A purchasing office for city halls, museums and registry offices wants a roaming photo booth robot. An attendant steers it by remote among standing guests. It carries a 32 inch touchscreen and a camera in a head that turns and nods, and it hands out 100 x 150 mm prints. Today's fixed booths block exits and need two people to set up.

It is bought by open tender. Bidders must prove every figure below, and the halls' own technicians do the repairs with hand tools. One person must be able to reach the printer, batteries and camera, and to push a robot that has lost power. Floors are indoors and dry.

The halls supply these units, which must fit inside:

- power station, 999 Wh: 210 x 240 x 180 mm, 8.5 kg
- printer: 203 x 196 x 199 mm, 5.9 kg
- mini PC: 115 x 115 x 42 mm, 0.6 kg
- camera with a 1/4-20 tripod socket

| Need | Target or limit |
|---|---|
| Quantity | 100 a year |
| Price, without the halls' units | 8,000 euros, tooling included |
| Van bay | 550 mm wide, 650 deep, 1,800 high |
| Mass, ready to work | 70 kg at most |
| Running time | 6 hours; drive supply 24 V, to suit the halls' chargers |
| Speed | at least 0.4 m/s |
| Emergency stop from full speed, level floor | within 0.15 m |
| Ramp | climb, stop and hold on 1:12 |
| Floor joints | cross 3 mm from standstill |
| Camera | up to 1 kg; turns 45 degrees and nods 15 degrees each way |
| Stability | stays up when pushed with 13% of its weight, 1.5 m above the floor, from any side |

**Design reasoning**

I start with the mass, because it sets the ramp, the brakes and the stability. The halls' units take 15.6 kg. I budget 45 kg for the robot, so 60.6 kg or 595 N in all. On a 1:12 ramp that pulls downhill with 595 / 12 = 50 N. Accelerating uphill at 0.7 m/s² asks 50 + 42 = 92 N.

**Standing still and gripping the floor**

The robot has to turn on the spot among feet, so two driven wheels sit in line under the neck, with casters around them. If the wheels are fixed rigidly to the base, a 3 mm joint under one caster can lift a tyre clear, and drive and brake go with it. So the body stands on six 50 mm casters, and each wheel hangs on a sprung rocker.

The rocker's pivot runs fore and aft, 120 mm inboard of the tyre. With that direction, neither driving nor braking unloads the tyre. Two springs of 9.4 N/mm, pressed in by 9 mm at a lever of 74 mm, give 2 x 9.4 x 9 x 74 / 120 = 104 N at the tyre. The drive's own weight brings it to about 121 N. The rate at the tyre is about 7 N/mm, so a 3 mm joint costs a tyre 21 N of its load and not all of it. Stiffer preload would grip better, but it takes load off the casters, which keep the robot upright. The wheel follows the floor 5 mm up and 8 mm down.

Each wheel has a 24 V, 60 W motor with a 50:1 gearhead. The climb asks 92 x 0.075 / 2 = 3.5 N m a wheel, and the drive gives 0.19 x 50 x 0.81 = 7.7 N m. At 60 rpm a 150 mm wheel runs at 0.47 m/s. With the rocker against its upper stop a tyre can take half the weight, 300 N, 20 mm out from the shoulder of the 12 mm shaft. With a sideways friction of 0.7 at the floor that makes 300 x 0.020 + 210 x 0.075 = 22 N m, or about 130 MPa; the gearhead's supplier must confirm shaft and bearings for it.

Spring-applied brakes of 0.06 N m on the motors' tails give 3 N m at each wheel, or 80 N together. That holds the ramp's 50 N. At about 3.8 N m a wheel, or 101 N together, a stop would begin to lift the rear casters. Gear friction raises the brakes' 3 N m to about 3 / 0.81 = 3.7, so hardly any margin is left: their highest torque must be agreed with the supplier. Because the brakes close without power, a dead robot would be stuck, so a latching lever inside the service door pulls both open by cable and keeps the drives off meanwhile.

The base plate is 7.94 mm steel, thick enough to tap for the casters, drives and band, so few loose nuts are needed. Its sides are open at the wheels. With the lower band off, a wheel slides straight off its shaft.

**Where the weight and the screen go**

The power station is the heaviest unit after the screen, so it stands on the lower shelf, 205 mm up, with the printer above it. Both slide out at the back through a door opening of 240 x 436 mm, 15 mm clear of the power station on each side. The door swings down to the floor, and its hinge arms stay below the lower shelf.

A welded frame of 25.4 x 1.5 mm square tube carries the equipment, the screen and the head. Four legs end at 627 mm, and two masts go on up to the neck. I could hang the screen on the body shell, but then the shell would need ribs and every guest's push would go through painted plastic. Instead four aluminium bars pass through clearance holes in the chest to the masts. A 100 N push at the top of the picture, 0.63 m above the masts' feet, bends each mast with 31 N m. Over a section modulus of about 1,000 mm³ that is some 31 MPa, against 235 for the steel.

An upright screen would save depth. But its middle is only 920 mm above the floor, and standing guests would look down on it at a slant. I lean it back 16 degrees. The lower edge then stands 340 mm ahead of the neck, which the bay's depth allows.

**The head**

For the turn, a motor directly under the neck would block the way for the leads. I put a stepper beside a hollow spindle and drive it through a 4:1 toothed belt. Six 4 mm leads climb through the 22 mm bore. Four kilograms at a radius of 0.12 m, brought to 60 degrees/s in a quarter of a second, ask about 0.24 N m; the drive is rated at 1.2. Two 35 x 47 x 7 ball bearings, 40 mm apart, carry the head.

For the nod, a servo sits in one leg of a bent aluminium yoke, with a ball bearing in the other. A 1 kg camera, its weight some 80 mm ahead of the axis with the lens, asks 0.8 N m, and I allow 0.8 for the head at full tilt. The servo is rated at 2 N m and limited to 2.5. The face is held by four pairs of magnets and fed by spring contacts, so a technician pulls it off by hand to reach the camera.

**A body at 100 a year**

The price decides the body. Injection moulds for shells 700 mm tall would be spread over only 100 robots a year. Hand-laid glass fibre needs cheap moulds but many hours. I vacuum-form the skirt, torso, door and lower band in ABS, 3.7 mm thick, over one-sided tools. That asks for shapes that draw off the tool, so skirt and torso are split into front and back, with 2 degrees of draft. Head shell, shoulders and arms have undercuts and sockets, so they are printed in resin and painted. Most brackets bonded behind the skins are sintered in nylon, which needs no tools. Steel and aluminium parts are laser-cut, bent, sawn or turned. Motors, screen, casters, lock and electrics are bought, except the control board.

**Power and leads**

The power station feeds screen, PC, printer and camera: about 130 W for 6 hours is 780 Wh, of some 899 usable. A separate 24 V, 15 Ah pack runs the drives and lights, so a long print run can't strand the robot. It holds 360 Wh, and 6 hours at 50 W take 300. The loom climbs between the masts. Everything built into the skirt hangs on two keyed plugs, so the skirt lifts off without rewiring, though only after the power station, printer, screen, torso and head are out of the way.

**Putting it together**

Battery and driver go on the base plate first, then the frame, shelves and electronics. The rockers slide in from the sides and are tested with the wheels raised. Band and casters follow, then the skirt from above, and the power station and printer through the door. The pan unit is built on the bench, with the belt laid round both pulleys before they go on, because it can't pass their flanges. Neck, head, torso, arms and screen come last. The drive battery is changed through the door, once the power station and the lower shelf are out.

**Against the brief**

- Van bay: met, about 492 x 581 x 1,630 mm in 550 x 650 x 1,800.
- Mass: not shown yet. The budget is 60.6 kg, but adding up the pieces suggests about 64 of the 70 allowed, so the list needs suppliers' masses and the first robot must be weighed.
- Running time: to be tested. On these averages the drive pack ends with 60 Wh, but below 10% charge, its last 36 Wh, the robot only crawls.
- Speed: met, 0.47 m/s against 0.4.
- Emergency stop: 0.47² x 60.6 / (2 x 80) = 0.08 m plus the brakes' closing time; to be timed.
- Ramp: torque and holding are met on the slope itself. At its foot the tyres drop about 7 mm and keep 121 − 7 x 7 = 72 N each. At its top they would have to rise about 7 mm and have 5, so the robot rocks there until the rockers can rise further. Grip, rocking and a hard stop downhill, which may make it nod forward, are to be tested.
- 3 mm joints from standstill: to be tested; a caster needs good grip at the tyres to climb.
- Camera: met, 1 kg, 45 and 15 degrees each way, with stops a few degrees beyond. The halls must still confirm that theirs is no larger than the 118 x 44 x 66 mm body drawn.
- Stability: missed. The target is 77 N. Sideways, with the casters trailing inward, they hold it only up to about (595 x 0.107 + 121 x 0.073) / 1.5 = 48 N, and somewhat less as it leans. Forward I estimate 44 to 62 N, and backward 63 to 80. Ballast hardly helps, since the target grows with the weight. Growing this outline to the full bay gives about 60 N. A square base of 492 mm, with casters in its corners, gives about 65 N, and sweeps 348 mm at ankle height as it turns, where the rounded one sweeps 257. Fold-out feet could do it, but they would lie among the guests' feet and have to be folded before every move. So the rounded base can't be released: its supports must first stand at least 0.13 x 1.5 = 0.195 m out from the centre of gravity on every side, plus what the lean takes, and its rockers need more travel, since with the casters' 18 mm trail the tyres would then drop (195 + 18) / 24 = 9 mm at a ramp's foot and reach only 8, and rise as much at its top and have 5. That also steadies a hard stop downhill, but may sweep wider at the ankles, and whether such casters can swivel within the bay's 550 mm must be checked. The model has neither change yet: it still shows the narrower supports and the rockers that reach only 8 mm down and 5 up.
- Price: not costed, so the 8,000 euros aren't shown; parts, work and the tools' share must be priced before a bid. Forming, printing, laser-cut sheet and sawn tube serve it.
- Access by one person: met as drawn; printer and power station slide out at the door, the drive battery follows, and the face pulls off the camera.
- Pushing without power: open. With the brakes released the wheels still turn the motors through the gearheads, and that drag must be measured.
- Repairs with hand tools: met for what is screwed or plugged. Pressed bearings and bonded shells need whole spare assemblies, which aren't defined yet.

One more weak spot: the gap under the chin closes from 34 to 10 mm as the head nods. The head's weight adds to the servo's limit there: (2.5 + 1.6) / 0.1 = 41 N. To stay under 40 N the servo needs a lower limit for nodding down, and the force has to be measured. Without power the head sinks to its stop.

design.py (build123d, millimetres) builds the pieces and their assembly, and ends with product, the parts list, where each made piece names the folder of its shop programs. Part 1 of 4:

FILE: design.py
"""Roaming photo booth robot: two braked drive wheels on sprung rockers between six casters, a 32 inch touchscreen, and a camera head that pans and tilts.

z is up, the face looks along -y, the robot's left is +x, and the origin lies on the floor under the neck.
The body shells and what is bonded into them share that origin; the head's pieces share the middle of the head.
"""

import math
from bisect import bisect
from functools import cache
from itertools import accumulate

from build123d import *


# ---------------------------------------------------------------- stock
GA16, GA13, GA12, GA11, GA7 = 1.52, 2.28, 2.66, 3.04, 4.76  # sheet gauges
PLATE = 6.35
TUBE, TUBE_WALL, TUBE_R = 25.4, 1.5, 2.5
PITCH = {3: 0.5, 4: 0.7, 5: 0.8, 6: 1, 8: 1.25}
CLEAR = {3: 3.4, 4: 4.5, 5: 5.5, 6: 6.6, 8: 9}
CLINCH_HOLE = {3: 4.2, 6: 8.7}  # for self-clinching nuts and standoffs
HEAT_SET_HOLE, KNURL = {3: 4, 4: 5.6, 6: 8}, {3: 4.6, 4: 6.3, 6: 8.7}  # brass inserts: the hole that they are melted into, and their knurl
BONDED_HOLE = {d: knurl + 0.2 for d, knurl in KNURL.items()}  # in resin, where they are slid in with epoxy
KEY_FIT, BEARING_FIT = 0.02, 0.01  # interference of a key (P9), and of a bearing's ring (k5, N7)
FOAM, FOAM_GAP = 3, 2  # a foam pad, and the gap that it is squeezed into
BOND, TRIM = 0.15, 0.09  # glue line, and how far a trimmed edge stays off its seam

# ---------------------------------------------------------------- body shells
# Rows: height, half width, front, back, and how full front and back are (2 is an ellipse).
BAND_ROWS = [(38, 202, -197, 197, 2.35, 2.35), (48, 219, -214, 214, 2.35, 2.35), (61, 231, -226, 226, 2.35, 2.35),
             (85, 241, -236, 236, 2.35, 2.35), (128, 246, -241, 241, 2.35, 2.35), (145, 247, -242, 242, 2.35, 2.35)]
SKIRT_ROWS = [(100, 247, -242, 242, 2.35, 2.35), (225, 242, -237, 237, 2.35, 2.35), (340, 232, -227, 227, 2.35, 2.35),
              (445, 218, -213, 213, 2.35, 2.35), (570, 196, -189, 189, 2.35, 2.35), (700, 165, -155, 155, 2.3, 2.3),
              (790, 135, -121, 121, 2.25, 2.25), (840, 114, -98, 98, 2.2, 2.2), (862, 104, -87, 87, 2.2, 2.2)]
TORSO_ROWS = [(815, 114, -98, 98, 2.2, 2.2), (885, 114, -98, 98, 2.2, 2.2), (920, 118, -99, 95, 2.3, 2.3), (945, 124, -105, 93, 2.6, 2.4),
              (972, 131, -116, 93, 2.9, 2.5), (1030, 137, -120, 95, 2.9, 2.6), (1090, 141, -113, 96, 2.8, 2.7), (1160, 146, -92, 90, 2.7, 2.7),
              (1203, 140, -75, 77, 2.6, 2.6), (1227, 112, -61, 63, 2.4, 2.4), (1240, 72, -52, 53, 2.1, 2.1), (1254, 48, -46, 46, 2, 2),
              (1268, 45, -45, 45, 2, 2), (1295, 45, -45, 45, 2, 2)]
FLOOR_GAP, HEM_Z, SEAM, WAIST_Z, STUB_Z = 48, 128, 1, 840, 1268.5
SHELL_WALL, DRAFT = 3.7, 2
BAND_LAND = 1  # the flat under the band, round its opening
SENSOR_Z, SENSOR_D, SENSOR_PITCH, SENSOR_SCREW_PITCH = 216, 20, 33, 68
BUTTON_X, BUTTON_Z, BUTTON_HOLE, BUTTON_D = -84, 903, 22.5, 28
STUB_SCREW_Z, STUB_SCREW_ANGLES = 1261, (-142, -118, -62, -38, 50, 130)
THROAT_W, THROAT_Z, THROAT_R = 28, 1240, 5
WAIST_SCREW_X, WAIST_SCREW_Z, WAIST_LAP = 42, 853, 25
DOOR_W, DOOR_Z, DOOR_R, DOOR_GAP = 240, (184, 620), 24, 2.5
HINGE_Y, HINGE_Z, HINGE_X, HINGE_W, HINGE_PIN, DOOR_SWING = 219, 148, 28, 16, 5, 113
GOOSENECK, HINGE_ARM, HINGE_BORE = (44, 52), 8, HINGE_PIN + 0.5
HINGE_END, E_CLIP, E_CLIP_SLOT = 42, (4, 9, 0.7), 0.8  # DIN 6799 4
HINGE_PIN_L, E_CLIP_X = 2 * HINGE_END + 6, HINGE_END + 0.3
LOCK_Z, CAM_DEPTH, DOOR_PAD_Y = 586, 15, (22, 30)
LOCK_D, LOCK_FLATS = 19, 16  # the cam lock's standard double-D body
LOCK_HOLE, LOCK_HOLE_W, LOCK_CORNER = LOCK_D + 1, LOCK_FLATS + 0.3, 3.2
SLOT_W, SLOT_H, SLOT_R, SLOT_Z = 126, 28, 6, 484  # for prints of 100 x 150
PANEL_Z, PANEL_W, PANEL_H, PANEL_R, PANEL_DEPTH = 690, 166, 52, 12, 26
STOP_X, SWITCH_X, GAUGE_X, FUSE_X, JACK_X = 62, 26, -7, -38, -65
JACK_D, JACK_DEPTH, GAUGE_DEPTH = 16, 18, 38
PANEL_WALL, SWITCH_HOLE, SWITCH_DEPTH, FUSE_DEPTH = 2.5, (22.2, 30.1), 28, 42  # a two-pole rocker switch's standard cut-out
FAN_Z, FAN, FAN_SCREWS, FAN_SEAT, FAN_HOLE, FAN_PITCH, FAN_GUARD = 772, (60, 15), 50, 18, 6, 8.3, 1  # 60 mm fan
SEAM_STRAP_W, SEAM_STRAP_Z, SEAM_STRAP_T = 40, (130, 410), 4
SPEAKER_Z, SPEAKER_Y, SPEAKER_HOLE, SPEAKER_PITCH, SPEAKER_SCREWS = 1060, 80, 4, 8, 53
GROMMET_Z, GROMMET_HOLE = 892, 32

# ---------------------------------------------------------------- arms
SHOULDER_ROWS = [(1086, 42, -42, 42, 3, 3), (1125, 45, -45, 45, 3, 3), (1170, 45, -45, 45, 2.8, 2.8), (1197, 39, -39, 39, 2.6, 2.6),
                 (1211, 29, -29, 29, 2.4, 2.4), (1218, 16, -16, 16, 2.1, 2.1), (1220, 5, -5, 5, 2, 2)]
SHOULDER_X, ARM_X, ARM_Y, ARM_YAW, ARM_WALL = 171, 176, 15, 7, 2.5
SHOULDER_Z, CUFF_Z, CUFF_H, ARM_D, CUFF_D = SHOULDER_ROWS[0][0], 928, 24, 62, 66
BOSS_Z, BOSS_D, BOSS_X, BOSS_RECESS = 1114, 32, 220, 8
PEG_Z, PEG_D, PEG_X, PEG_GRIP = 1165, 18, 157, 9
# Forearm, below the cuff: forward, down, radius, and how far the section has turned.
FOREARM_ROWS = [(0, 0, 31, 0), (1, 26, 32, 8), (11, 54, 34, 28), (37, 82, 35, 47), (80, 112, 32, 57), (130, 142, 27, 59),
                (180, 171, 22, 60), (205, 185, 21, 60), (220, 194, 15, 60), (226, 197, 5, 60)]
WRIST_ROW, WRIST_SEAM = FOREARM_ROWS[6], (1.5, 0.8)

# ---------------------------------------------------------------- screen
SCREEN_W, SCREEN_H, SCREEN_R, SCREEN_LEAN, SCREEN_Y, SCREEN_Z = 460, 765, 18, 16, -340, 552
PICTURE_W, PICTURE_H, RIM_W, RIM_DEPTH, FRAME_DEPTH = 393, 698, 10, 9, 22
BACK_W, BACK_H, SCREEN_DEPTH = 384, 650, 56
BEZEL_SCREWS, BEZEL_HEAD = (360, 732), (5, 1)
VESA = 200  # VESA 200 x 200, M6
RAIL_X, RAIL_DEPTH, RAIL_HOLE, RAIL_PITCH = 75, 30, 18, 90
BRACKET_Y, BRACKET_Z, SPACER_D, SPACER_HOLE, SPACER_Z = -126, (840, 984), 19.05, 23, (885, 965)
SPIGOT_D, SPIGOT_L = 12, TUBE - TUBE_WALL + 0.3

# ---------------------------------------------------------------- chassis
BASE_Z, BASE_T, BASE_W, BASE_D, EDGE_BREAK = 70, 7.94, 452, 442, 0.3
DECK = BASE_Z + BASE_T
CASTER_X, CASTER_Y, END_CASTER_Y = 125, 140, 177  # as far out as they can swivel inside the band
CASTER_D, CASTER_W, CASTER_TRAIL, CASTER_HOLES = 50, 16, 18, 35
WHEEL_D, WHEEL_W, TRACK, AXLE_D = 150, 36, 360, 12
GEARHEAD, GEARHEAD_X, GEARHEAD_RISE, GEARHEAD_HOLES, GEARMOTOR_L = 80, 152, 15, 66.5, 105  # 80 mm flange, holes on a 94 circle
BRAKE_D, BRAKE_L, BRAKE_THROW = 50, 25, 10
# The body stands on six casters on the base plate. Each drive hangs on a rocker, whose pivot runs fore and aft, so that neither driving nor braking unloads its tyre.
PIVOT_X, ROCK_UP, ROCK_DOWN = 60, 2.4, 3.8  # a drive wheel follows the floor 5 mm up and 8 mm down
BLOCK_W, BLOCK_L, BLOCK_H, BLOCK_SCREW_X, BLOCK_DOWEL_X, BLOCK_LEAD_HOLE = 25.4, 144, 22.225, 45, 25, 10
DOWEL, DOWEL_PROUD, DOWEL_POSITION = (5, 16), 6, 0.05
BUSH_BORE, BUSH_D, BUSH_L, BUSH_FLANGE, BUSH_LIP = 12, 14, 12, 20, 1
AXLE_COLLAR, AXLE_PLAY, END_PLAY, AXLE_BORE, AXLE_PILOT, LARGE_WASHER = 3, 0.05, 0.6, 6.4, (8.5, 4), (6.4, 18, 1.6)  # DIN 9021 M6
ROCKER_AXLE_L = AXLE_COLLAR + 2 * BUSH_LIP + BLOCK_W + END_PLAY
ROCKER_LOW, ROCKER_W, ROCKER_EYE, DRIVE_GAP = 46, 101, 20, 4
BLOCK_Y, PIVOT_Z = (ROCKER_W + END_PLAY + BLOCK_W) / 2 + BUSH_LIP, BASE_Z - BLOCK_H / 2
TONGUE_X, TONGUE_Y = GEARHEAD_X - 6, GEARHEAD / 2 + DRIVE_GAP  # the base plate over a rocker's arms
# Two springs of 9.4 N/mm press each tyre down with 121 N. Their nuts are set to the fitted length, or 3 mm slacker in a robot without the options.
SPRING_WIRE, SPRING_D, SPRING_COILS, SPRING_FREE, SPRING_FITTED = 2.2, 20, 4.5, 37, 28
SPRING_X, SPRING_Y, SPRING_LUG_W, SPRING_LUG_HOLE = 134, 62, 28, 14
GUIDE_FLANGE, GUIDE_L, GUIDE_BORE, DROOP_BUFFER = 3, 22, 8.5, (8, 20, 8)
HEM_X, HEM_Y, BAND_SCREW_X, BAND_LUG_H = 58, 192, 41, 14
BATTERY_W, BATTERY_D, BATTERY_H, BATTERY_Y, CLAMP_X, CLAMP_FOOT, CLAMP_W, BATTERY_PLAY = 144, 100, 80, 110, 28, 20, 20, 0.75
DRIVER_Y, DRIVER_HOLES, RELAY_AT, TERMINALS_AT, EAR_PITCH, STRIP_Y = -125, 130, (38, -67), (-38, -67), 54, 128
DECK_HOLE_X, DECK_HOLE_Y, DECK_HOLE = -88, -134, 12

# ---------------------------------------------------------------- frame
LEG_X, LEG_Y, CAGE_Z, FOOT_BOLT = 127, 92, 627, 33
MAST_X, MAST_Y, CAP_SCREW_X = 40, -48, 68
SHELF_Z, SHELF_BACK, SHELF_LIP, SHELF_HOLE = (205, 395), 140, 26, 14
SHELF_FRONT, SHELF_STOP_W, SHELF_STOP_H = -56, 186, 18
TIE_Z, TIE_BAR, TIE_SLOTS, TIE_W = (780, 1030), (96, 24), 45, 12
RIVET_NUT_D, RIVET_NUT_HEAD, RIVET_NUT_L = 7.1, 1, 11  # M5 blind rivet nut
SHELF_W = 2 * (LEG_X - RIVET_NUT_HEAD) - TUBE
GEAR_Z, GEAR_W, GEAR_H, GEAR_BOLT, GEAR_WELL, GEAR_DEPTH = 390, 280, 330, 145, 224, 45
STATION_SIZE, PRINTER_SIZE, STRAP_X, STRAP_W, STRAP_T = (210, 240, 180), (203, 196, 199), (-76, 78), 25, 1.5
OUTLETS, OUTLET_DROP = {"charge": 62, "mains": 21, "12 V": -21}, 50  # on the power station's door side
INLETS, INLET_DROP = {"mains": -76, "USB": -44}, 52  # on the printer's far side, clear of the PC
# On the gear plate: width, height, depth, and the middles.
PC, CONTROLLER, CONVERTER, RECEIVER = (115, 115, 42), (56, 32, 18), (60, 44, 22), (48, 30, 14)
PC_AT, RECEIVER_AT, BOARD_AT = (-39, 100), (-66, -34), (-42, -108)
BOOTH_RELAY, BOOTH_RELAY_AT = (60, 44, 30), (66, 12)
MAINS_RELAY, MAINS_RELAY_AT, MAINS_SOCKETS = (108, 48, 36), (-42, 12), {"in": -46, "printer": -26, "screen": -6}
CONTROLLERS_AT, CONVERTERS_AT = [(68, y) for y in (58, 100, 142)], [(66, -40), (66, -100)]
BOARD_W, BOARD_H, BOARD_T, BOARD_INSET, STANDOFF = 120, 90, 1.6, 5, 10
RELEASE_Z, RELEASE_SCREWS, RELEASE_THROW = 472, 56, 90  # the brakes' release on the right rear leg

# ---------------------------------------------------------------- neck
COLLAR_D, COLLAR_Z, NECK_D = 114, (1270, 1296), 88
NECK_Z, YOKE_Z, YOKE_SCREWS, STUB_RING_Z = 1292, 1345, 44, (1254, 1278)
PAN_RANGE, TILT_RANGE, PAN_STOP, TILT_STOP = 45, 15, 50, 18
NECK_PLATE_Z, HOUSING_TOP, HOUSING_D, HOUSING_BORE, HOUSING_PILOT, HOUSING_PCD = 1190, 1282, 69, 43, 48, 59
UNDER_PLATE = NECK_PLATE_Z - PLATE
PAN_BEARING, BEARING_Z = (35, 47, 7), (1233, 1273)  # 6807
SPINDLE_Z, SPINDLE_BORE, SPINDLE_HEAD, SPINDLE_TAIL, SPINDLE_PCD = (1170, 1299), 22, 42, 34, (28, 32)
CLIP_GROOVE, CLIP_SLOT, CLIP_T, CLIP_D = 33, 1.6, 1.5, 39.5  # a spiral ring in the groove of DIN 471 35: it has no lugs, and passes the housing's shoulder
MOTOR_X, NEMA17, NEMA17_HOLES, NEMA17_PILOT = 60, 42, 31, 22  # NEMA 17
BELT_PITCH, BELT_W, BELT_Z, BELT_TAKE_UP, PULLEY_TEETH = 3, 9, 1166, 3, (15, 60)  # HTD 240-3M
LUG_R, LUG_W, LUG_ANGLE, BUFFER_D = 45, 20, 135, 10
TILT_Z, YOKE_W, YOKE_D, CHEEK_X, STOP_R, STOP_POST = 1412, 96, 60, 63, 44, (12, 20)
SERVO_CASE, SERVO_SHAFT, SERVO_HOLES, HORN_PCD = (40, 20), 10, (49.5, 10), 14  # standard servo case
TILT_BEARING = (6, 15, 5)  # F696
NAPE_W, NAPE_R, NAPE_WALL, NAPE_ANGLES = 98, (82, 70), 2.5, (25, 72)  # about the tilt axis: radii at middle and sides
TAB_Y, TAB_X, TAB_Z = 35, 81, (-4, 38)

# ---------------------------------------------------------------- head
# Rows: depth, half width, bottom, top, and how full bottom and top are.
HEAD_Z = 1466
HEAD_ROWS = [(-142, 5, -6, 6, 2, 2), (-139, 34, -39, 39, 2.1, 2.1), (-134, 55, -63, 63, 2.3, 2.2), (-126, 76, -87, 87, 2.5, 2.3),
             (-116, 92, -106, 106, 2.7, 2.4), (-100, 109, -125, 125, 2.9, 2.5), (-78, 120, -138, 138, 2.9, 2.5), (-45, 123, -146, 143, 2.6, 2.35),
             (-10, 123, -149, 143, 2.4, 2.25), (30, 114, -139, 133, 2.2, 2.15), (65, 92, -113, 107, 2.1, 2.1), (88, 60, -74, 70, 2, 2),
             (100, 28, -34, 33, 2, 2), (103, 5, -6, 6, 2, 2)]
FACE_Y, RING_Y, HATCH_Y = -100, -78, 76
HEAD_WALL, FACE_WALL, NOTCH_Y, HATCH_SCREW_X, HATCH_BAR = 3, 2.7, 68, 60, 9
HATCH_GAP, HATCH_REBATE, NOTCH_CHAMFER, LAND = 0.5, 1, 1.2, 0.8  # a printed wall that is cut on the slant ends in a land
HEAD_FAN, HEAD_FAN_SCREWS, VENT_Z, VENT_D, VENT_HOLE, VENT_PITCH = (40, 10), 32, 25, 36, 4, 5.5  # 40 mm fan
CONTACT, CONTACT_Z = (26, 7, 6), 104
EYE_X, EYE_Z, EYE_D, PUPIL_D, EYE_BRIDGE = 57, 31, 38, 30, 2
LENS_Z, LENS_HOLE, LENS_D = -42, 68, 60
EAR_Y, EAR_Z, EAR_D, EAR_CAP_D, EAR_SEAT, EAR_H, EAR_CAP_H = -8, 4, 82, 56, 112, 25, 8
EAR_SCREWS = 28
MAGNET, FACE_MAGNETS = (10, 3), [(s * x, z) for x, z in ((71, 83), (77, -83)) for s in (1, -1)]
CREST_R, CREST_Y, CREST_TOP = 82, -14, 1630 - HEAD_Z
CREST_WALL, CREST_PEG, CREST_PEG_PITCH = 4, 8, 50
CAMERA, CAMERA_Y = (118, 44, 66), -62
CAMERA_Z = HEAD_Z + LENS_Z - CAMERA[2] / 2

X, Y, Z = Vector(1, 0, 0), Vector(0, 1, 0), Vector(0, 0, 1)
ADD, CUT, KEEP = Mode.ADD, Mode.SUBTRACT, Mode.INTERSECT
SIDES = (1, -1)
UPRIGHT = Plane((0, 0, 0), x_dir=Z, z_dir=Y)
LYING = Plane((0, 0, 0), x_dir=Y, z_dir=Z)


# ================================================================ features
def at(point, along=Z):
    """A place whose z axis points along the given way."""
    return Location(Plane(point, z_dir=along))


def grid(width, depth):
    return [(sx * width / 2, sy * depth / 2) for sx in SIDES for sy in SIDES]


def polar(radius, angle):
    return radius * math.cos(math.radians(angle)), radius * math.sin(math.radians(angle))


def circle_of(diameter, count, first=45):
    return [polar(diameter / 2, first + 360 * k / count) for k in range(count)]


def slab(x=2000, y=2000, z=4000):
    """A box between limits; a single number is a width about zero."""
    (x0, x1), (y0, y1), (z0, z1) = (sorted(v) if isinstance(v, tuple) else (-v / 2, v / 2) for v in (x, y, z))
    return Solid.make_box(x1 - x0, y1 - y0, z1 - z0, Plane((x0, y0, z0)))


def block(x=2000, y=2000, z=4000, mode=ADD):
    add(slab(x, y, z), mode=mode)


def rod(point, along, d, length):
    return Solid.make_cylinder(d / 2, length, Plane(point, z_dir=along))


def boss(points, along, d, length, mode=ADD):
    add([rod(p, along, d, length) for p in points], mode=mode)


def drill(points, along, d, depth):
    boss(points, along, d, depth, CUT)


def spun(*outline):
    """A solid of revolution about z, from (radius, height) corners."""
    return Solid.revolve(Face(Wire.make_polygon([(r, 0, z) for r, z in outline])), 360, Axis.Z)


def tap_drill_depth(d, thread):
    return thread + 3 * PITCH[d]


def tap(points, along, d, thread):
    """Blind tapped holes, with the tap drill's run-out and point."""
    core, deep = (d - PITCH[d]) / 2, tap_drill_depth(d, thread)
    hole = spun((0, 0), (d / 2, 0), (d / 2, thread), (core, thread), (core, deep), (0, deep + 0.6 * core))
    add([at(p, along) * hole for p in points], mode=CUT)


def countersink(places, d):
    """Through holes for ISO 10642 screws, whose heads lie at the places."""
    head, hole = 1.12 * d + 0.05, CLEAR[d] / 2
    sink = spun((0, 2), (head + 2, 2), (hole, hole - head), (hole, -8), (0, -8)).transform_geometry(Matrix())
    add([p * sink for p in places], mode=CUT)


def prism(face, way):
    return Solid.extrude(face, way)


def rounded_box(plane, width, height, radius, depth):
    """A box with round corners, standing on the plane."""
    face = Face.make_rect(width, height)
    return prism(plane * face.fillet_2d(radius, face.vertices()), plane.z_dir * depth)


def folded(plane, line, t, radius, span):
    """Sheet of thickness t, bent square along a centre line in the plane, over a span along the plane's normal."""
    line = [Vector(*p) for p in line]
    lefts = [Z.cross((b - a).normalized()) for a, b in zip(line, line[1:])]
    outs = [lefts[0], *(a + b for a, b in zip(lefts, lefts[1:])), lefts[-1]]
    face = Face(Wire.make_polygon([p + o * t / 2 for p, o in zip(line, outs)] + [p - o * t / 2 for p, o in zip(line, outs)][::-1]))
    for k in range(1, len(line) - 1):
        turn = lefts[k - 1].cross(lefts[k]).Z
        for side, r in ((turn, radius), (-turn, radius + t)):
            face = face.fillet_2d(r, [face.vertices().sort_by_distance(line[k] + outs[k] * side * t / 2)[0]])
    return prism(plane.offset(span[0]) * face, plane.z_dir * (span[1] - span[0]))


def flat(plane, corners, depth, radius=0):
    """A polygon in the plane, with round corners, extruded along its normal."""
    face = Face(Wire.make_polygon(corners))
    return prism(plane * (face.fillet_2d(radius, face.vertices()) if radius else face), plane.z_dir * depth)


# ================================================================ sculpted bodies
def even(rows, count):
    """Rows at even steps, on smooth curves that pass through the given ones and never overshoot them."""
    steps = [math.hypot(b[0] - a[0], max(abs(v - u) for u, v in zip(a[1:4], b[1:4]))) for a, b in zip(rows, rows[1:])]
    rates = [[(v - u) / h for u, v in zip(a, b)] for a, b, h in zip(rows, rows[1:], steps)]
    slopes = [rates[0], *([2 * p * q / (p + q) if p * q > 0 else 0 for p, q in zip(a, b)] for a, b in zip(rates, rates[1:])), rates[-1]]
    out = []
    for i in range(count):
        s, k = i * sum(steps) / (count - 1), 0
        while k < len(steps) - 1 and s > steps[k]:
            s, k = s - steps[k], k + 1
        t, h = s / steps[k], steps[k]
        out.append([(1 + 2 * t) * (1 - t) ** 2 * a + t * (1 - t) ** 2 * h * p + t * t * (3 - 2 * t) * b + t * t * (t - 1) * h * q
                    for a, b, p, q in zip(rows[k], rows[k + 1], slopes[k], slopes[k + 1])])
    return out


def arch(s, half, high, fullness, draft):
    """Thirteen even points over one half of a section, which leans in from the parting by the draft."""
    lean, turns = math.tan(math.radians(draft)) * abs(high), [k * math.pi / 400 for k in range(401)]
    rise = [math.sin(t) ** (2 / fullness) if 0 < k < 400 else 0 for k, t in enumerate(turns)]
    fine = [Vector(s, (half - lean * r) * math.copysign(abs(math.cos(t)) ** (2 / fullness), math.cos(t)), high * r) for t, r in zip(turns, rise)]
    run = [0, *accumulate((b - a).length for a, b in zip(fine, fine[1:]))]
    spots = [(bisect(run, d := run[-1] * k / 12) - 1, d) for k in range(1, 12)]
    return [fine[0], *(fine[i] + (fine[i + 1] - fine[i]) * ((d - run[i]) / (run[i + 1] - run[i])) for i, d in spots), fine[-1]]


def arch_edge(points, draft):
    step, lean = sum((b - a).length for a, b in zip(points, points[1:])) / 12, math.tan(math.radians(draft))
    ways = [Vector(0, -lean, way * math.copysign(1, points[6].Z)).normalized() * step for way in SIDES]
    return Edge.make_spline(points, ways, parameters=list(range(13)), scale=False)


def section(row, inset=0, draft=0):
    """The flat face inside one row's outline, drawn in by inset."""
    s, half, low, high, full_low, full_high = row
    return Face(Wire([arch_edge(arch(s, half - inset, h, n, draft), draft) for h, n in ((low + inset, full_low), (high - inset, full_high))]))


def sculpted(rows, plane, count, wall=0, draft=0):
    """A smooth solid through the rows; with a wall, the room inside a shell of that thickness."""
    rows = even(rows, count)
    halves = [[arch(r[0], r[1], r[2 + side], r[4 + side], draft) for r in rows] for side in (0, 1)]

    def inward(net, i, j):
        along = net[min(i + 1, count - 1)][j] - net[max(i - 1, 0)][j]
        across = net[i][j + 1] - net[i][j - 1] if 0 < j < 12 else Z
        normal = along.cross(across).normalized()
        return net[i][j] - normal * wall * math.copysign(1, normal.Y * net[i][j].Y + normal.Z * net[i][j].Z)

    halves = [[[inward(net, i, j) for j in range(13)] for i in range(count)] for net in halves]
    for end in (0, -1):
        s = halves[0][end][0].X
        for net in halves:
            net[end] = [Vector(s, p.Y, p.Z) for p in net[end]]
    return Solid.make_loft([plane * Wire([arch_edge(net[i], draft) for net in halves]) for i in range(count)])


@cache
def band_body(wall=0):
    return sculpted(BAND_ROWS, UPRIGHT, 12, wall)


@cache
def skirt_body(wall=0):
    return sculpted(SKIRT_ROWS, UPRIGHT, 12, wall, DRAFT)


@cache
def torso_body(wall=0):
    return sculpted(TORSO_ROWS, UPRIGHT, 40, wall, DRAFT)


@cache
def head_body(wall=0):
    return sculpted(HEAD_ROWS, LYING, 28, wall)


def head_row(y):
    return next(row for row in HEAD_ROWS if row[0] == y)


def on_skin(body, inside, way):
    """The place where a line from inside leaves the body, with its z axis along the outward normal."""
    hits = body.find_intersection_points(Axis(inside, way))
    point, normal = max(hits, key=lambda hit: hit[0].dot(Vector(way)))
    return Location(Plane(point, x_dir=Z.cross(normal), z_dir=normal))


def normal(place):
    return place.z_axis.direction


def local(place, x=0, y=0, z=0):
    return (place * Pos(x, y, z)).position


# ================================================================ places on the skin
@cache
def sensor_screws():
    return [on_skin(skirt_body(), (s * SENSOR_SCREW_PITCH / 2, 0, SENSOR_Z), -Y) for s in SIDES]


@cache
def sensor_place():
    return on_skin(skirt_body(), (0, 0, SENSOR_Z), -Y)


def sensor_eyes():
    return [sensor_place() * Pos(s * SENSOR_PITCH / 2, 0) for s in SIDES]


@cache
def panel_place():
    return on_skin(skirt_body(), (0, 0, PANEL_Z), Y)


@cache
def lock_place():
    return on_skin(skirt_body(), (0, 0, LOCK_Z), Y)


@cache
def button_place():
    return on_skin(torso_body(), (BUTTON_X, 0, BUTTON_Z), -Y)


@cache
def waist_screws():
    return [on_skin(torso_body(), (sx * WAIST_SCREW_X, 0, WAIST_SCREW_Z), Y * sy) for sy in (-1, 1) for sx in SIDES]


@cache
def stub_screws():
    ways = [Vector(*polar(1, a)) for a in STUB_SCREW_ANGLES]
    return [on_skin(torso_body(), (0, 0, STUB_SCREW_Z), way) for way in ways]


@cache
def eye_places():
    return [on_skin(head_body(), (s * EYE_X, 0, EYE_Z), -Y) for s in SIDES]


@cache
def fan_place():
    return on_skin(skirt_body(), (0, 0, FAN_Z), Y)


def rosette(pitch):
    """A hole in the middle, and three rings of holes round it."""
    return [(0, 0), *(point for k in (1, 2, 3) for point in circle_of(2 * k * pitch, 6 * k, 0))]


def speaker_holes():
    return [(u, SPEAKER_Z + v) for u, v in rosette(SPEAKER_PITCH)]


def fan_holes():
    return [fan_place() * Pos(u, v) for u, v in rosette(FAN_PITCH)]


SCREEN = Location((0, SCREEN_Y, SCREEN_Z), (-SCREEN_LEAN, 0, 0)) * Pos(0, 0, SCREEN_H / 2)
DRIVES = [Rot(0, 0, a) * Pos(GEARHEAD_X, 0, WHEEL_D / 2) for a in (0, 180)]
EARS = [Location(Plane((s * EAR_SEAT, EAR_Y, EAR_Z), x_dir=Z, z_dir=X * s)) for s in SIDES]
GEAR = Location(Plane((0, -LEG_Y - TUBE / 2 - RIVET_NUT_HEAD - GEAR_DEPTH, GEAR_Z), x_dir=-X, z_dir=Y))
HEAD = Pos(0, 0, HEAD_Z)
TILT = Pos(0, 0, TILT_Z)


# ================================================================ body shells
def back_opening(width, height, radius, z):
    return rounded_box(Plane((0, 100, z), x_dir=-X, z_dir=Y), width, height, radius, 200)


def door_outline(gap):
    return back_opening(DOOR_W - 2 * gap, DOOR_Z[1] - DOOR_Z[0] - 2 * gap, DOOR_R - gap, sum(DOOR_Z) / 2)


def band_opening():
    return UPRIGHT * section(next(row for row in BAND_ROWS if row[0] == FLOOR_GAP), BAND_LAND)


def make_base_band():
    """The opening underneath is cut upright, so that its edge stays clear of the casters as they swivel."""
    with BuildPart() as band:
        add(band_body())
        block(z=(FLOOR_GAP, HEM_Z - SEAM), mode=KEEP)
        add(band_body(SHELL_WALL), mode=CUT)
        add(prism(band_opening(), Z * (BASE_Z - FLOOR_GAP)), mode=CUT)
    return band.part


def make_band_lug():
    """Bonded into the band, and screwed under the base plate; the notch clears the caster at nose or tail."""
    with BuildPart() as lug:
        block(2 * HEM_X + 34, (HEM_Y - 13, 260), (BASE_Z - BAND_LUG_H, BASE_Z))
        add(band_body(SHELL_WALL + BOND), mode=KEEP)
        block(CASTER_HOLES + 25, (0, END_CASTER_Y + CASTER_HOLES / 2 + 9), mode=CUT)
        drill([(s * BAND_SCREW_X, HEM_Y, 0) for s in SIDES], Z, CLEAR[5], BASE_Z)
        drill([(s * HEM_X, HEM_Y, 0) for s in SIDES], Z, 14, BASE_Z)
    return lug.part


def make_skirt_front():
    with BuildPart() as skirt:
        add(skirt_body())
        block(y=(-300, -TRIM), z=(HEM_Z, WAIST_Z - TRIM), mode=KEEP)
        add(skirt_body(SHELL_WALL), mode=CUT)
        add([eye * rod((0, 0, 5), -Z, SENSOR_D, 20) for eye in sensor_eyes()], mode=CUT)
        countersink(sensor_screws(), 3)
    return skirt.part


def make_skirt_back():
    with BuildPart() as skirt:
        add(skirt_body())
        block(y=(TRIM, 300), z=(HEM_Z, WAIST_Z - TRIM), mode=KEEP)
        add(skirt_body(SHELL_WALL), mode=CUT)
        add([door_outline(0), back_opening(PANEL_W, PANEL_H, PANEL_R, PANEL_Z)], mode=CUT)
        add([p * rod((0, 0, 2), -Z, FAN_HOLE, 12) for p in fan_holes()], mode=CUT)
    return skirt.part


def make_seam_strap():
    """Bonded behind each of the skirt's two seams, from the hem up, where feet strike it."""
    (low, high), room = SEAM_STRAP_Z, skirt_body(SHELL_WALL + BOND)
    back = [(on_skin(room, (0, SEAM_STRAP_W / 2, z), X).position.X - SEAM_STRAP_T, z) for z in (low, (low + high) / 2, high)]
    with BuildPart() as strap:
        with BuildSketch(Plane.XZ):
            with BuildLine():
                ThreePointArc(*back)
                Polyline(back[-1], (300, high), (300, low), back[0])
            make_face()
        extrude(amount=SEAM_STRAP_W / 2, both=True)
        add(room, mode=KEEP)
    return strap.part


def make_fan_ring():
    """Bonded behind the air holes; gives the fan a flat seat."""
    with BuildPart() as duct:
        add(rounded_box(Plane.XY.offset(-FAN_SEAT), FAN[0] + 4, FAN[0] + 4, 6, FAN_SEAT))
        drill([(0, 0, 0)], -Z, FAN[0] - 2, FAN_SEAT)
        drill([(x, y, -FAN_SEAT) for x, y in grid(FAN_SCREWS, FAN_SCREWS)], Z, 2.3, 8.3)
    with BuildPart() as ring:
        add(fan_place() * duct.part)
        add(skirt_body(SHELL_WALL + BOND), mode=KEEP)
    return ring.part


def make_hem_bracket():
    """Bonded into the skirt's hem; its two posts stand on the base plate, which is the jig for bonding."""
    pad = (HEM_Z + 2, HEM_Z + 26)
    with BuildPart() as bracket:
        block(2 * HEM_X + 30, (HEM_Y - 10, 260), pad)
        add(skirt_body(SHELL_WALL + BOND), mode=KEEP)
        block(2 * HEM_X - 20, (0, HINGE_Y + 5), (pad[0] + 5, pad[1]), CUT)
        boss([(s * HEM_X, HEM_Y, DECK) for s in SIDES], Z, 18, pad[0] - DECK)
        for s in SIDES:
            add(flat(Plane.YZ.offset(s * HEM_X - 2), [(HEM_Y, DECK + 8), (HEM_Y + 30, pad[0]), (HEM_Y, pad[0])], 4))
        drill([(s * HEM_X, HEM_Y, DECK) for s in SIDES], Z, HEAT_SET_HOLE[6], 16)
    return bracket.part


def make_hinge_bracket():
    """The rear hem bracket, with the door's hinge cheeks and its two stops."""
    inner, outer, top = HINGE_X - HINGE_W / 2 - 0.4, HINGE_X + HINGE_W / 2 + 0.4, DOOR_Z[0] - 6
    cheek = HINGE_END - outer
    with BuildPart() as knuckles:
        for s in SIDES:
            block((s * (inner - cheek), s * HINGE_END), (HINGE_Y - 9, 260), (HEM_Z + 4, top))
        add(skirt_body(SHELL_WALL + BOND + 0.5), mode=KEEP)
    with BuildPart() as bracket:
        add([make_hem_bracket(), knuckles.part])
        for s in SIDES:
            block((s * inner, s * outer), (0, HINGE_Y + HINGE_ARM / 2), (HEM_Z, top), CUT)
        drill([(x, HINGE_Y, HINGE_Z) for x in (inner, -outer)], X, 15, outer - inner)
        drill([(-HINGE_END, HINGE_Y, HINGE_Z)], X, HINGE_BORE, 2 * HINGE_END)
        drill([(HINGE_END, HINGE_Y, HINGE_Z)], X, HINGE_BORE + 1, HEM_X)
    return bracket.part


def make_waist_ring():
    """Bonded into the skirt's top; the torso's halves are screwed to its spigot."""
    row = (WAIST_Z, *TORSO_ROWS[0][1:])
    with BuildPart() as ring:
        add(skirt_body(SHELL_WALL + BOND))
        block(z=(WAIST_Z - WAIST_LAP, WAIST_Z), mode=KEEP)
        add(skirt_body(SHELL_WALL + 5), mode=CUT)
        add(prism(UPRIGHT * (section(row, SHELL_WALL + 0.25, DRAFT) - section(row, SHELL_WALL + 6.5, DRAFT)), Z * WAIST_LAP))
        add([p * rod((0, 0, -SHELL_WALL - 2), -Z, 13, 9) for p in waist_screws()])
        add([p * rod((0, 0, 0), -Z, BONDED_HOLE[4], 20) for p in waist_screws()], mode=CUT)
    return ring.part


def lock_hole_z():
    """Where the lock's axis passes the middle of the door's wall."""
    return local(lock_place(), z=-SHELL_WALL / 2).Z


def make_door():
    """The two flats of the lock's hole keep the lock's housing from turning."""
    with BuildPart() as door:
        add(skirt_body())
        add(door_outline(DOOR_GAP), mode=KEEP)
        add(skirt_body(SHELL_WALL), mode=CUT)
        add(back_opening(SLOT_W, SLOT_H, SLOT_R, SLOT_Z), mode=CUT)
        with BuildSketch(Plane((0, 100, lock_hole_z()), x_dir=-X, z_dir=Y)) as double_d:
            Circle(LOCK_HOLE / 2)
            Rectangle(LOCK_HOLE_W, 2 * LOCK_HOLE, mode=KEEP)
            fillet(double_d.vertices(), LOCK_CORNER)
        extrude(amount=200, mode=CUT)
    return door.part


def make_door_hinge():
    """Two goosenecks on a pad that is bonded inside the door. They swing round the skirt's edge, until the door lies on the floor.

    Open, they stay 5 mm below the shelf on which the power station slides out."""
    (inner, outer), hub, shut = GOOSENECK, (HINGE_Y, HINGE_Z), 90 + DOOR_SWING
    with BuildPart() as hinge:
        block(2 * HINGE_X + 50, (HINGE_Y + 4, 260), (HINGE_Z + inner - 1, HINGE_Z + outer + 25))
        add(skirt_body(SHELL_WALL + BOND), mode=KEEP)
        with BuildSketch(*[Plane.YZ.offset(s * HINGE_X) for s in SIDES]):
            with Locations(hub):
                SlotArc(Edge.make_circle((inner + outer) / 2, start_angle=82, end_angle=shut), outer - inner)
                with Locations(polar((inner + outer) / 4, shut)):
                    Rectangle((inner + outer) / 2, HINGE_ARM, rotation=shut)
                Circle(7)
                Circle(HINGE_BORE / 2, mode=CUT)
        extrude(amount=HINGE_W / 2, both=True)
    return hinge.part


def make_hinge_pin():
    r, end, groove = HINGE_PIN / 2, HINGE_PIN_L / 2, E_CLIP[0] / 2
    half = [(r, E_CLIP_X), (groove, E_CLIP_X), (groove, E_CLIP_X + E_CLIP_SLOT), (r, E_CLIP_X + E_CLIP_SLOT), (r, end - 0.5), (r - 0.5, end), (0, end)]
    with BuildPart() as pin:
        add(spun(*half, *[(u, -z) for u, z in half[::-1]]))
    return pin.part


KEEPER_LIP = SHELL_WALL + 0.4 + FOAM_GAP


def make_lock_keeper():
    """Bonded above the door's opening. The cam rides up its ramps, and draws the door against the foam pad on its lip."""
    low, high, ramp = DOOR_PAD_Y[0] - 1, 56, 2.5
    side = [(-30, 0), (-30, ramp - CAM_DEPTH), (-12, -CAM_DEPTH), (12, -CAM_DEPTH), (30, ramp - CAM_DEPTH), (30, 0)]
    with BuildPart() as bar:
        add(flat(Plane.XZ.offset(-high), side, high - low))
        block(y=(0, DOOR_PAD_Y[1] + 3), z=(-KEEPER_LIP, 0), mode=CUT)
    with BuildPart() as keeper:
        add(lock_place() * bar.part)
        add(skirt_body(SHELL_WALL + BOND), mode=KEEP)
    return keeper.part


def make_print_chute():
    """Leads the prints from the printer's mouth down through the slot in the door."""
    y0, y1, wall = SHELF_BACK + 3, 218, 2.2
    w, h = SLOT_W - 0.6, SLOT_H - 0.6
    with BuildPart() as chute:
        add(rounded_box(Plane((0, 188, SLOT_Z), x_dir=-X, z_dir=Y), w + 20, h + 20, SLOT_R + 8, 40))
        add(skirt_body(SHELL_WALL + BOND), mode=KEEP)
        add(rounded_box(Plane((0, y0, SLOT_Z), x_dir=-X, z_dir=Y), w, h, SLOT_R - 0.3, y1 - y0))
        floor, roof = SLOT_Z - h / 2 + wall, SLOT_Z + h / 2 - wall
        add(flat(Plane.YZ.offset(-w / 2 + 5), [(y0, floor + 8), (y1, floor), (y1, roof), (y0, roof)], w - 10), mode=CUT)
    return chute.part


def make_switch_panel():
    """A well, bonded behind the skirt's upper opening, for stop button, main switch, battery gauge, fuse and charging socket."""
    floor = Plane.XY.offset(-PANEL_DEPTH)
    with BuildPart() as well:
        add(rounded_box(floor.offset(-PANEL_WALL), PANEL_W + 22, PANEL_H + 24, PANEL_R + 10, 30))
        add(rounded_box(floor, PANEL_W + 4, PANEL_H + 6, PANEL_R + 2, 30), mode=CUT)
        for x, d in ((STOP_X, BUTTON_HOLE), (GAUGE_X, BUTTON_HOLE), (FUSE_X, 12.4), (JACK_X, JACK_D + 0.4)):
            drill([(x, 0, 0)], -Z, d, 30)
        block((SWITCH_X - SWITCH_HOLE[0] / 2, SWITCH_X + SWITCH_HOLE[0] / 2), SWITCH_HOLE[1], mode=CUT)
    with BuildPart() as panel:
        add(panel_place() * well.part)
        add(skirt_body(SHELL_WALL + BOND), mode=KEEP)
    return panel.part


def spacer_points():
    return [(s * MAST_X, MAST_Y + TUBE / 2 - TUBE_WALL, z) for z in SPACER_Z for s in SIDES]


def make_torso_front():
    """It has a notch at the throat, under the collar."""
    with BuildPart() as torso:
        add(torso_body())
        block(y=(-300, -SEAM / 2), z=(WAIST_Z + TRIM, STUB_Z), mode=KEEP)
        add(torso_body(SHELL_WALL), mode=CUT)
        drill(spacer_points(), -Y, SPACER_HOLE, 150)
        drill([(0, 0, GROMMET_Z)], -Y, GROMMET_HOLE, 200)
        add(rounded_box(Plane((0, 0, STUB_Z), x_dir=X, z_dir=-Y), THROAT_W, 2 * (STUB_Z - THROAT_Z), THROAT_R, 100), mode=CUT)
        add(button_place() * rod((0, 0, 5), -Z, BUTTON_HOLE, 20), mode=CUT)
        countersink(waist_screws()[:2], 4)
        countersink(stub_screws()[:4], 3)
    return torso.part


def make_torso_back():
    """With the arms off, four screws free it; it slides out from under the collar, and bares the pan drive."""
    with BuildPart() as torso:
        add(torso_body())
        block(y=(SEAM / 2, 300), z=(WAIST_Z + TRIM, STUB_Z), mode=KEEP)
        add(torso_body(SHELL_WALL), mode=CUT)
        drill([(-200, ARM_Y, z) for z in (BOSS_Z, PEG_Z)], X, PEG_D + 1, 400)
        drill([(x, 0, z) for x, z in speaker_holes()], Y, SPEAKER_HOLE, 200)
        countersink(waist_screws()[2:], 4)
        countersink(stub_screws()[4:], 3)
    return torso.part


def make_speaker_ring():
    """Bonded behind the sound holes; gives the speaker a flat seat."""
    with BuildPart() as ring:
        add(rounded_box(Plane((0, SPEAKER_Y, SPEAKER_Z), x_dir=-X, z_dir=Y), 68, 68, 8, 30))
        add(torso_body(SHELL_WALL + BOND), mode=KEEP)
        drill([(0, 0, SPEAKER_Z)], Y, 58, 200)
        drill([(x, SPEAKER_Y, SPEAKER_Z + z) for x, z in grid(SPEAKER_SCREWS, SPEAKER_SCREWS)], Y, 2.3, 8.3)
    return ring.part


# ================================================================ arms
@cache
def make_left_shoulder_block():
    """Bonded into the torso's back; its tongue lines up the front half, and its two pegs carry the shoulder."""
    pegs = [(130, ARM_Y, z) for z in (BOSS_Z, PEG_Z)]
    with BuildPart() as piece:
        block((126, 200), (-14, ARM_Y + 22), (BOSS_Z - 18, PEG_Z + 18))
        add(torso_body(SHELL_WALL + BOND), mode=KEEP)
        for p in pegs:
            add(at(p, X) * spun((0, 0), (PEG_D / 2, 0), (PEG_D / 2, PEG_X - 130.8), (PEG_D / 2 - 0.8, PEG_X - 130), (0, PEG_X - 130)))
        drill([(PEG_X, ARM_Y, BOSS_Z)], -X, HEAT_SET_HOLE[6], 20)
    return piece.part


def make_right_shoulder_block():
    with BuildPart() as piece:
        add(make_left_shoulder_block().mirror(Plane.YZ))
    return piece.part


@cache
def make_left_shoulder():
    """A hollow cap that hugs the torso. A bulkhead holds the two pegs' sockets; one bolt goes in through the round boss on its side."""
    middle, socket, floor = Pos(SHOULDER_X, ARM_Y, 0), PEG_X - PEG_GRIP, 6
    room = middle * sculpted(SHOULDER_ROWS, UPRIGHT, 18, ARM_WALL)
    with BuildPart() as shoulder:
        add(middle * sculpted(SHOULDER_ROWS, UPRIGHT, 18))
        add([room & slab(x, z=(SHOULDER_Z + floor, 1300)) for x in ((0, socket), (socket + 4, 300))], mode=CUT)
        add(torso_body(-0.7), mode=CUT)
        boss([(socket, ARM_Y, z) for z in (BOSS_Z, PEG_Z)], X, PEG_D + 8, PEG_GRIP + 4)
        boss([(socket, ARM_Y, BOSS_Z)], X, PEG_D + 2, BOSS_X - 6 - socket)
        add(at((BOSS_X, ARM_Y, BOSS_Z), X) * spun((0, -12), (BOSS_D / 2, -12), (BOSS_D / 2, -1.5), (BOSS_D / 2 - 1.5, 0), (0, 0)))
        for z in (BOSS_Z, PEG_Z):
            add(at((socket, ARM_Y, z), X) * spun((0, 0), (PEG_D / 2 + 1, 0), (PEG_D / 2 + 0.25, 0.75), (PEG_D / 2 + 0.25, PEG_GRIP), (0, PEG_GRIP)), mode=CUT)
        drill([(socket, ARM_Y, BOSS_Z)], X, CLEAR[6], 100)
        drill([(BOSS_X, ARM_Y, BOSS_Z)], -X, 20, BOSS_RECESS)
        drill([(ARM_X, ARM_Y, SHOULDER_Z)], Z, ARM_D - 10 + 2 * BOND, floor + 3)
    return shoulder.part


def make_right_shoulder():
    with BuildPart() as piece:
        add(make_left_shoulder().mirror(Plane.YZ))
    return piece.part


def make_upper_arm():
    """From the cuff above the elbow, with its round stud, up to the spigot in the shoulder."""
    r, cuff, top = ARM_D / 2, CUFF_D / 2, SHOULDER_Z - CUFF_Z
    with BuildPart() as arm:
        add(spun((r - 3.5, 0), (cuff - 1.5, 0), (cuff, 1.5), (cuff, CUFF_H - 1.5), (r, CUFF_H + 1), (r + 1, top), (r - 5, top), (r - 5, top + 7),
                 (r - 5.8, top + 8), (r - 8, top + 8), (r - 8, top - 4), (r + 1 - ARM_WALL, top - 10), (r - ARM_WALL, CUFF_H), (r - 3.5, CUFF_H - 6)))
        add(at((cuff - 3, 0, CUFF_H / 2), X) * spun((0, 0), (9, 0), (9, 4), (7.5, 5.5), (5.5, 5.5), (5, 4.5), (0, 4.5)))
    return arm.part

def make_forearm():
    """Elbow and forearm, which runs forward and down past a seam at the wrist, and ends behind the screen."""
    def across(out, down, turn):
        return Plane((0, -out, -down), x_dir=X, z_dir=(0, -math.sin(math.radians(turn)), -math.cos(math.radians(turn))))

    def limb(rows, wall):
        return Solid.make_loft([Wire.make_circle(r - wall, across(out, down, turn)) for out, down, r, turn in rows])

    spigot, (out, down, wrist, turn) = ARM_D / 2 - 3.5 - BOND, WRIST_ROW
    with BuildPart() as arm:
        add(limb(FOREARM_ROWS, 0))
        add(limb(FOREARM_ROWS[:-1], ARM_WALL) & slab(z=(-400, -4)), mode=CUT)
        add(across(out, down, turn) * make_ring(2 * (wrist - WRIST_SEAM[1]), 2 * wrist + 6, WRIST_SEAM[0]), mode=CUT)
        add(spun((0, 0), (spigot, 0), (spigot, 14), (spigot - 1, 15), (0, 15)))
        drill([(0, 0, -6)], Z, 2 * (spigot - ARM_WALL), 30)
    return arm.part


# ================================================================ chassis
def caster_points():
    """One at each corner, one under the nose, and one under the tail"""
    return [*grid(2 * CASTER_X, 2 * CASTER_Y), (0, -END_CASTER_Y), (0, END_CASTER_Y)]


def caster_screws():
    return [(x + u, y + v) for x, y in caster_points() for u, v in grid(CASTER_HOLES, CASTER_HOLES)]


def base_m5_holes():
    return caster_screws() + grid(2 * BAND_SCREW_X, 2 * HEM_Y)


def diagonal(width, depth):
    return [(s * width / 2, s * depth / 2) for s in SIDES]


def block_holes(x):
    """In the base plate: a pair of holes over the rear pivot block, and a pair over the front one."""
    return [(sx * x, sy * BLOCK_Y) for sy in SIDES for sx in SIDES]


def spring_studs():
    return grid(2 * SPRING_X, 2 * SPRING_Y)


def foot_bolts():
    return grid(2 * (LEG_X - FOOT_BOLT), 2 * LEG_Y)


def clamp_screws():
    return [(x, BATTERY_Y + y) for x, y in grid(2 * CLAMP_X, BATTERY_D + CLAMP_FOOT + 6)]


def deck_unit_screws():
    across = [(x + s * pitch / 2, y) for pitch, (x, y) in ((DRIVER_HOLES, (0, DRIVER_Y)), (EAR_PITCH, RELAY_AT), (EAR_PITCH, TERMINALS_AT)) for s in SIDES]
    return across + [(0, s * EAR_PITCH / 2) for s in SIDES]


DOWEL_HOLES = (DOWEL[0] - 0.02, DOWEL[0] + 2 * DOWEL_POSITION)  # tight in the block; in the base plate, room for the position tolerance of both


def make_base_plate():
    """A rounded square, open at each side for a drive: with the band off, a wheel slides off its shaft."""
    a, b, motor = BASE_W / 2, BASE_D / 2, GEARHEAD_X - GEARMOTOR_L - DRIVE_GAP
    brake, reach = BRAKE_D / 2 + 6, WHEEL_D / 2 + 7
    edge = [(BASE_W, reach), (TONGUE_X, reach), (TONGUE_X, TONGUE_Y), (motor, TONGUE_Y), (motor, brake), (motor - BRAKE_L, brake)]
    opening = [(x, -y) for x, y in edge[::-1]] + edge
    with BuildPart() as plate:
        with BuildSketch() as outline:
            with BuildLine():
                for sx, sy in grid(2, 2):
                    ThreePointArc((sx * (a - 13), sy * 90), (sx * (a - 58), sy * (b - 58)), (sx * 92, sy * (b - 13)))
                for s in SIDES:
                    ThreePointArc((s * (a - 13), -90), (s * a, 0), (s * (a - 13), 90))
                    ThreePointArc((-92, s * (b - 13)), (0, s * b), (92, s * (b - 13)))
            make_face()
            for s in SIDES:
                Polygon(*[(s * x, y) for x, y in opening][::s], align=None, mode=CUT)
            fillet(outline.vertices().filter_by_position(Axis.Y, -reach - 1, reach + 1), 4)
        extrude(amount=BASE_T)
        for d, points in ((4, clamp_screws() + deck_unit_screws()), (5, base_m5_holes()), (6, block_holes(BLOCK_SCREW_X)), (8, spring_studs()),
                          (DOWEL_HOLES[1], block_holes(BLOCK_DOWEL_X)), (CLEAR[6], grid(2 * HEM_X, 2 * HEM_Y)), (CLEAR[8], foot_bolts()), (DECK_HOLE, [(DECK_HOLE_X, DECK_HOLE_Y)])):
            drill(points, Z, d, BASE_T)
    return plate.part


def gearhead_holes():
    return [(y, GEARHEAD_RISE + z) for y, z in grid(GEARHEAD_HOLES, GEARHEAD_HOLES)]


def level_for(x, z, rise):
    """The height, at rest, of the point of a rocker that comes to (x, z) when the rocker rises by so many degrees."""
    out, up = x - PIVOT_X, z - PIVOT_Z
    return PIVOT_Z + polar(math.hypot(out, up), math.degrees(math.atan2(up, out)) - rise)[1]


ARM_TOP = level_for(TONGUE_X, BASE_Z, ROCK_UP)
SPRING_Z = level_for(SPRING_X + DROOP_BUFFER[1] / 2, DECK + DROOP_BUFFER[2], -ROCK_DOWN) + GA7
GUIDE_Z = SPRING_Z + SPRING_FITTED + GUIDE_FLANGE


def make_rocker():
    """A fork round the gearmotor. Its web carries the gearhead and a lug for each spring, and its two arms run in under the base plate to the pivot.

    Upward the arms meet the base plate; downward the lugs meet their buffers."""
    t, half, axle, eye = GA7, ROCKER_W / 2 - 2 * GA7, WHEEL_D / 2, ROCKER_EYE / 2
    web, top, knee = GEARHEAD_X + t / 2, axle + GEARHEAD_RISE + half, SPRING_Z - 2 * t
    near, far = SPRING_Y - SPRING_LUG_W / 2, SPRING_Y + SPRING_LUG_W / 2
    ear = [(half, ARM_TOP + 5), (far, ARM_TOP + 5), (far, knee), (near, knee), (near, knee - 3), (half, knee - 3)]
    side = [(half, ROCKER_LOW), *ear, (half, top - 3), (half - 3, top)]
    with BuildPart() as rocker:
        add(flat(Plane.YZ.offset(GEARHEAD_X), side + [(-y, z) for y, z in side[::-1]], t))
        for s in SIDES:
            y = s * (ROCKER_W - t) / 2
            add(folded(Plane.XY, [(web, 0), (web, y), (TONGUE_X, y)], t, t, (ROCKER_LOW, ARM_TOP)))
            add(folded(Plane.XZ, [(web, knee - 3), (web, SPRING_Z - t / 2), (SPRING_X, SPRING_Z - t / 2)], t, t, sorted((s * near, s * far))))
            add(rounded_box(Plane((SPRING_X, s * SPRING_Y, SPRING_Z - t)), SPRING_D + 5, SPRING_LUG_W, 4, t))
        with BuildSketch(*[Plane.XZ.offset(s * (ROCKER_W - t) / 2) for s in SIDES]):
            with BuildLine():
                Polyline((PIVOT_X, PIVOT_Z - eye), (TONGUE_X, ROCKER_LOW), (TONGUE_X, ARM_TOP), (PIVOT_X, PIVOT_Z + eye))
                CenterArc((PIVOT_X, PIVOT_Z), eye, 90, 180)
            make_face()
        extrude(amount=t / 2, both=True)
        drill([(GEARHEAD_X, 0, axle)], X, 35, t)
        drill([(GEARHEAD_X, y, axle + z) for y, z in gearhead_holes()], X, CLEAR[5], t)
        drill([(PIVOT_X, -ROCKER_W / 2, PIVOT_Z)], Y, AXLE_PILOT[0], ROCKER_W)
        drill([(x, y, SPRING_Z) for x, y in spring_studs()[:2]], -Z, SPRING_LUG_HOLE, t)
    return rocker.part


BLOCK_CHAMFER = 0.5


def make_pivot_block():
    """Holds two bushes for each rocker, and passes the skirt lights' lead. One lies ahead of the motors and one behind, dowelled and screwed under the base plate."""
    w, r, c = BLOCK_W / 2, BUSH_D / 2, BLOCK_CHAMFER
    with BuildPart() as piece:
        block(BLOCK_L, BLOCK_W, BLOCK_H)
        add([at((s * PIVOT_X, 0, 0), Y) * spun((0, -w), (r + c, -w), (r, c - w), (r, w - c), (r + c, w), (0, w)) for s in SIDES], mode=CUT)
        for x, d in ((BLOCK_SCREW_X, CLEAR[6]), (BLOCK_DOWEL_X, DOWEL_HOLES[0])):
            drill([(s * x, 0, BLOCK_H / 2) for s in SIDES], -Z, d, BLOCK_H)
        drill([(0, -w, 0)], Y, BLOCK_LEAD_HOLE, BLOCK_W)
    return piece.part


def rocker_axle_outline():
    """Radius and length, from outside toward the rocker: collar, journal, lead-in, shoulder and pilot."""
    collar, journal, pilot, end = BUSH_FLANGE / 2, (BUSH_BORE - AXLE_PLAY) / 2, (AXLE_PILOT[0] - AXLE_PLAY) / 2, ROCKER_AXLE_L + AXLE_PILOT[1]
    return [(collar, 0), (collar, AXLE_COLLAR), (journal, AXLE_COLLAR), (journal, ROCKER_AXLE_L - 0.3), (journal - 0.3, ROCKER_AXLE_L),
            (pilot, ROCKER_AXLE_L), (pilot, end - 0.3), (pilot - 0.3, end)]


def make_rocker_axle():
    """Its pilot enters the rocker's arm, and one bolt through it draws its shoulder tight."""
    outline = rocker_axle_outline()
    with BuildPart() as axle:
        add(spun((AXLE_BORE / 2, 0), *outline, (AXLE_BORE / 2, outline[-1][1])))
    return axle.part


def make_drive_spring():
    with BuildPart() as spring:
        add(make_ring(SPRING_D - 2 * SPRING_WIRE, SPRING_D, SPRING_FITTED))
    return spring.part


def guide_outline():
    """Radius and length, from the washer down: flange, spigot and taper."""
    flange, spigot = SPRING_D / 2 + 1, SPRING_D / 2 - SPRING_WIRE - 0.3
    return [(flange, 0), (flange, GUIDE_FLANGE), (spigot, GUIDE_FLANGE), (spigot, GUIDE_FLANGE + 6), (spigot - 2, GUIDE_FLANGE + GUIDE_L)]


def make_spring_guide():
    """Seats a spring's upper end under its nut, and keeps it centred on the stud."""
    with BuildPart() as guide:
        add(spun((GUIDE_BORE / 2, 0), *guide_outline(), (GUIDE_BORE / 2, GUIDE_FLANGE + GUIDE_L)))
    return guide.part


def make_battery_tray():
    """Its corners are cut away for the motors. With the power station and the lower shelf out, the battery is changed from the door."""
    t, w, d = GA16, BATTERY_W / 2 + BATTERY_PLAY + GA16 / 2, BATTERY_D / 2 + CLAMP_FOOT + GA16
    with BuildPart() as tray:
        add(folded(Plane.XZ, [(-w, 20), (-w, t / 2), (w, t / 2), (w, 20)], t, t, (-d, d)))
        for sx, sy in grid(2, 2):
            block((sx * (CLAMP_X + CLAMP_W / 2 + 2), sx * BATTERY_W), (sy * (BATTERY_D / 2 + 5), sy * BATTERY_D), mode=CUT)
        drill([(x, y - BATTERY_Y, 0) for x, y in clamp_screws()], Z, CLEAR[4], t)
    return tray.part


def make_battery_clamp():
    t, d = GA16, BATTERY_D / 2 + BATTERY_PLAY + GA16 / 2
    end, top = BATTERY_D / 2 + CLAMP_FOOT + t, BATTERY_H + FOAM_GAP + t / 2
    with BuildPart() as clamp:
        add(folded(Plane.YZ, [(-end, t / 2), (-d, t / 2), (-d, top), (d, top), (d, t / 2), (end, t / 2)], t, t, (-CLAMP_W / 2, CLAMP_W / 2)))
        drill([(0, y - BATTERY_Y, 0) for x, y in clamp_screws()[:2]], Z, CLEAR[4], t)
    return clamp.part


# ================================================================ frame
LEG_Z, CAP_Z = DECK + PLATE, UNDER_PLATE - PLATE
LEG_L, SIDE_RAIL_L, CROSS_RAIL_L, MAST_L = CAGE_Z - LEG_Z, 2 * LEG_Y - TUBE, 2 * LEG_X - TUBE, CAP_Z - CAGE_Z
# Holes across a tube: height, way, diameter, depth. A leg suits any corner; the rails' holes vent them for welding.
LEG_HOLES = [(z + SHELF_HOLE - LEG_Z, X, RIVET_NUT_D, TUBE) for z in SHELF_Z]
LEG_HOLES += [(z + s * half - LEG_Z, Y, RIVET_NUT_D, TUBE) for z, half in ((GEAR_Z, GEAR_BOLT), (RELEASE_Z, RELEASE_SCREWS / 2)) for s in SIDES]
MAST_HOLES = [(z - CAGE_Z, Y, d, depth) for z in SPACER_Z for d, depth in ((CLEAR[6], TUBE), (SPIGOT_D + 0.2, TUBE_WALL + 1))]
SIDE_RAIL_HOLES, CROSS_RAIL_HOLES = [(SIDE_RAIL_L / 2, Y, 4, TUBE)], [(CROSS_RAIL_L / 2, Y, 4, TUBE)]


def square_tube(length, holes):
    with BuildPart() as tube:
        with BuildSketch():
            RectangleRounded(TUBE, TUBE, TUBE_R)
            RectangleRounded(TUBE - 2 * TUBE_WALL, TUBE - 2 * TUBE_WALL, TUBE_R - TUBE_WALL, mode=CUT)
        extrude(amount=length)
        for z, way, d, depth in holes:
            drill([Z * z - way * TUBE / 2], way, d, depth)
    return tube.part


def make_leg():
    return square_tube(LEG_L, LEG_HOLES)


def make_side_rail():
    return square_tube(SIDE_RAIL_L, SIDE_RAIL_HOLES)
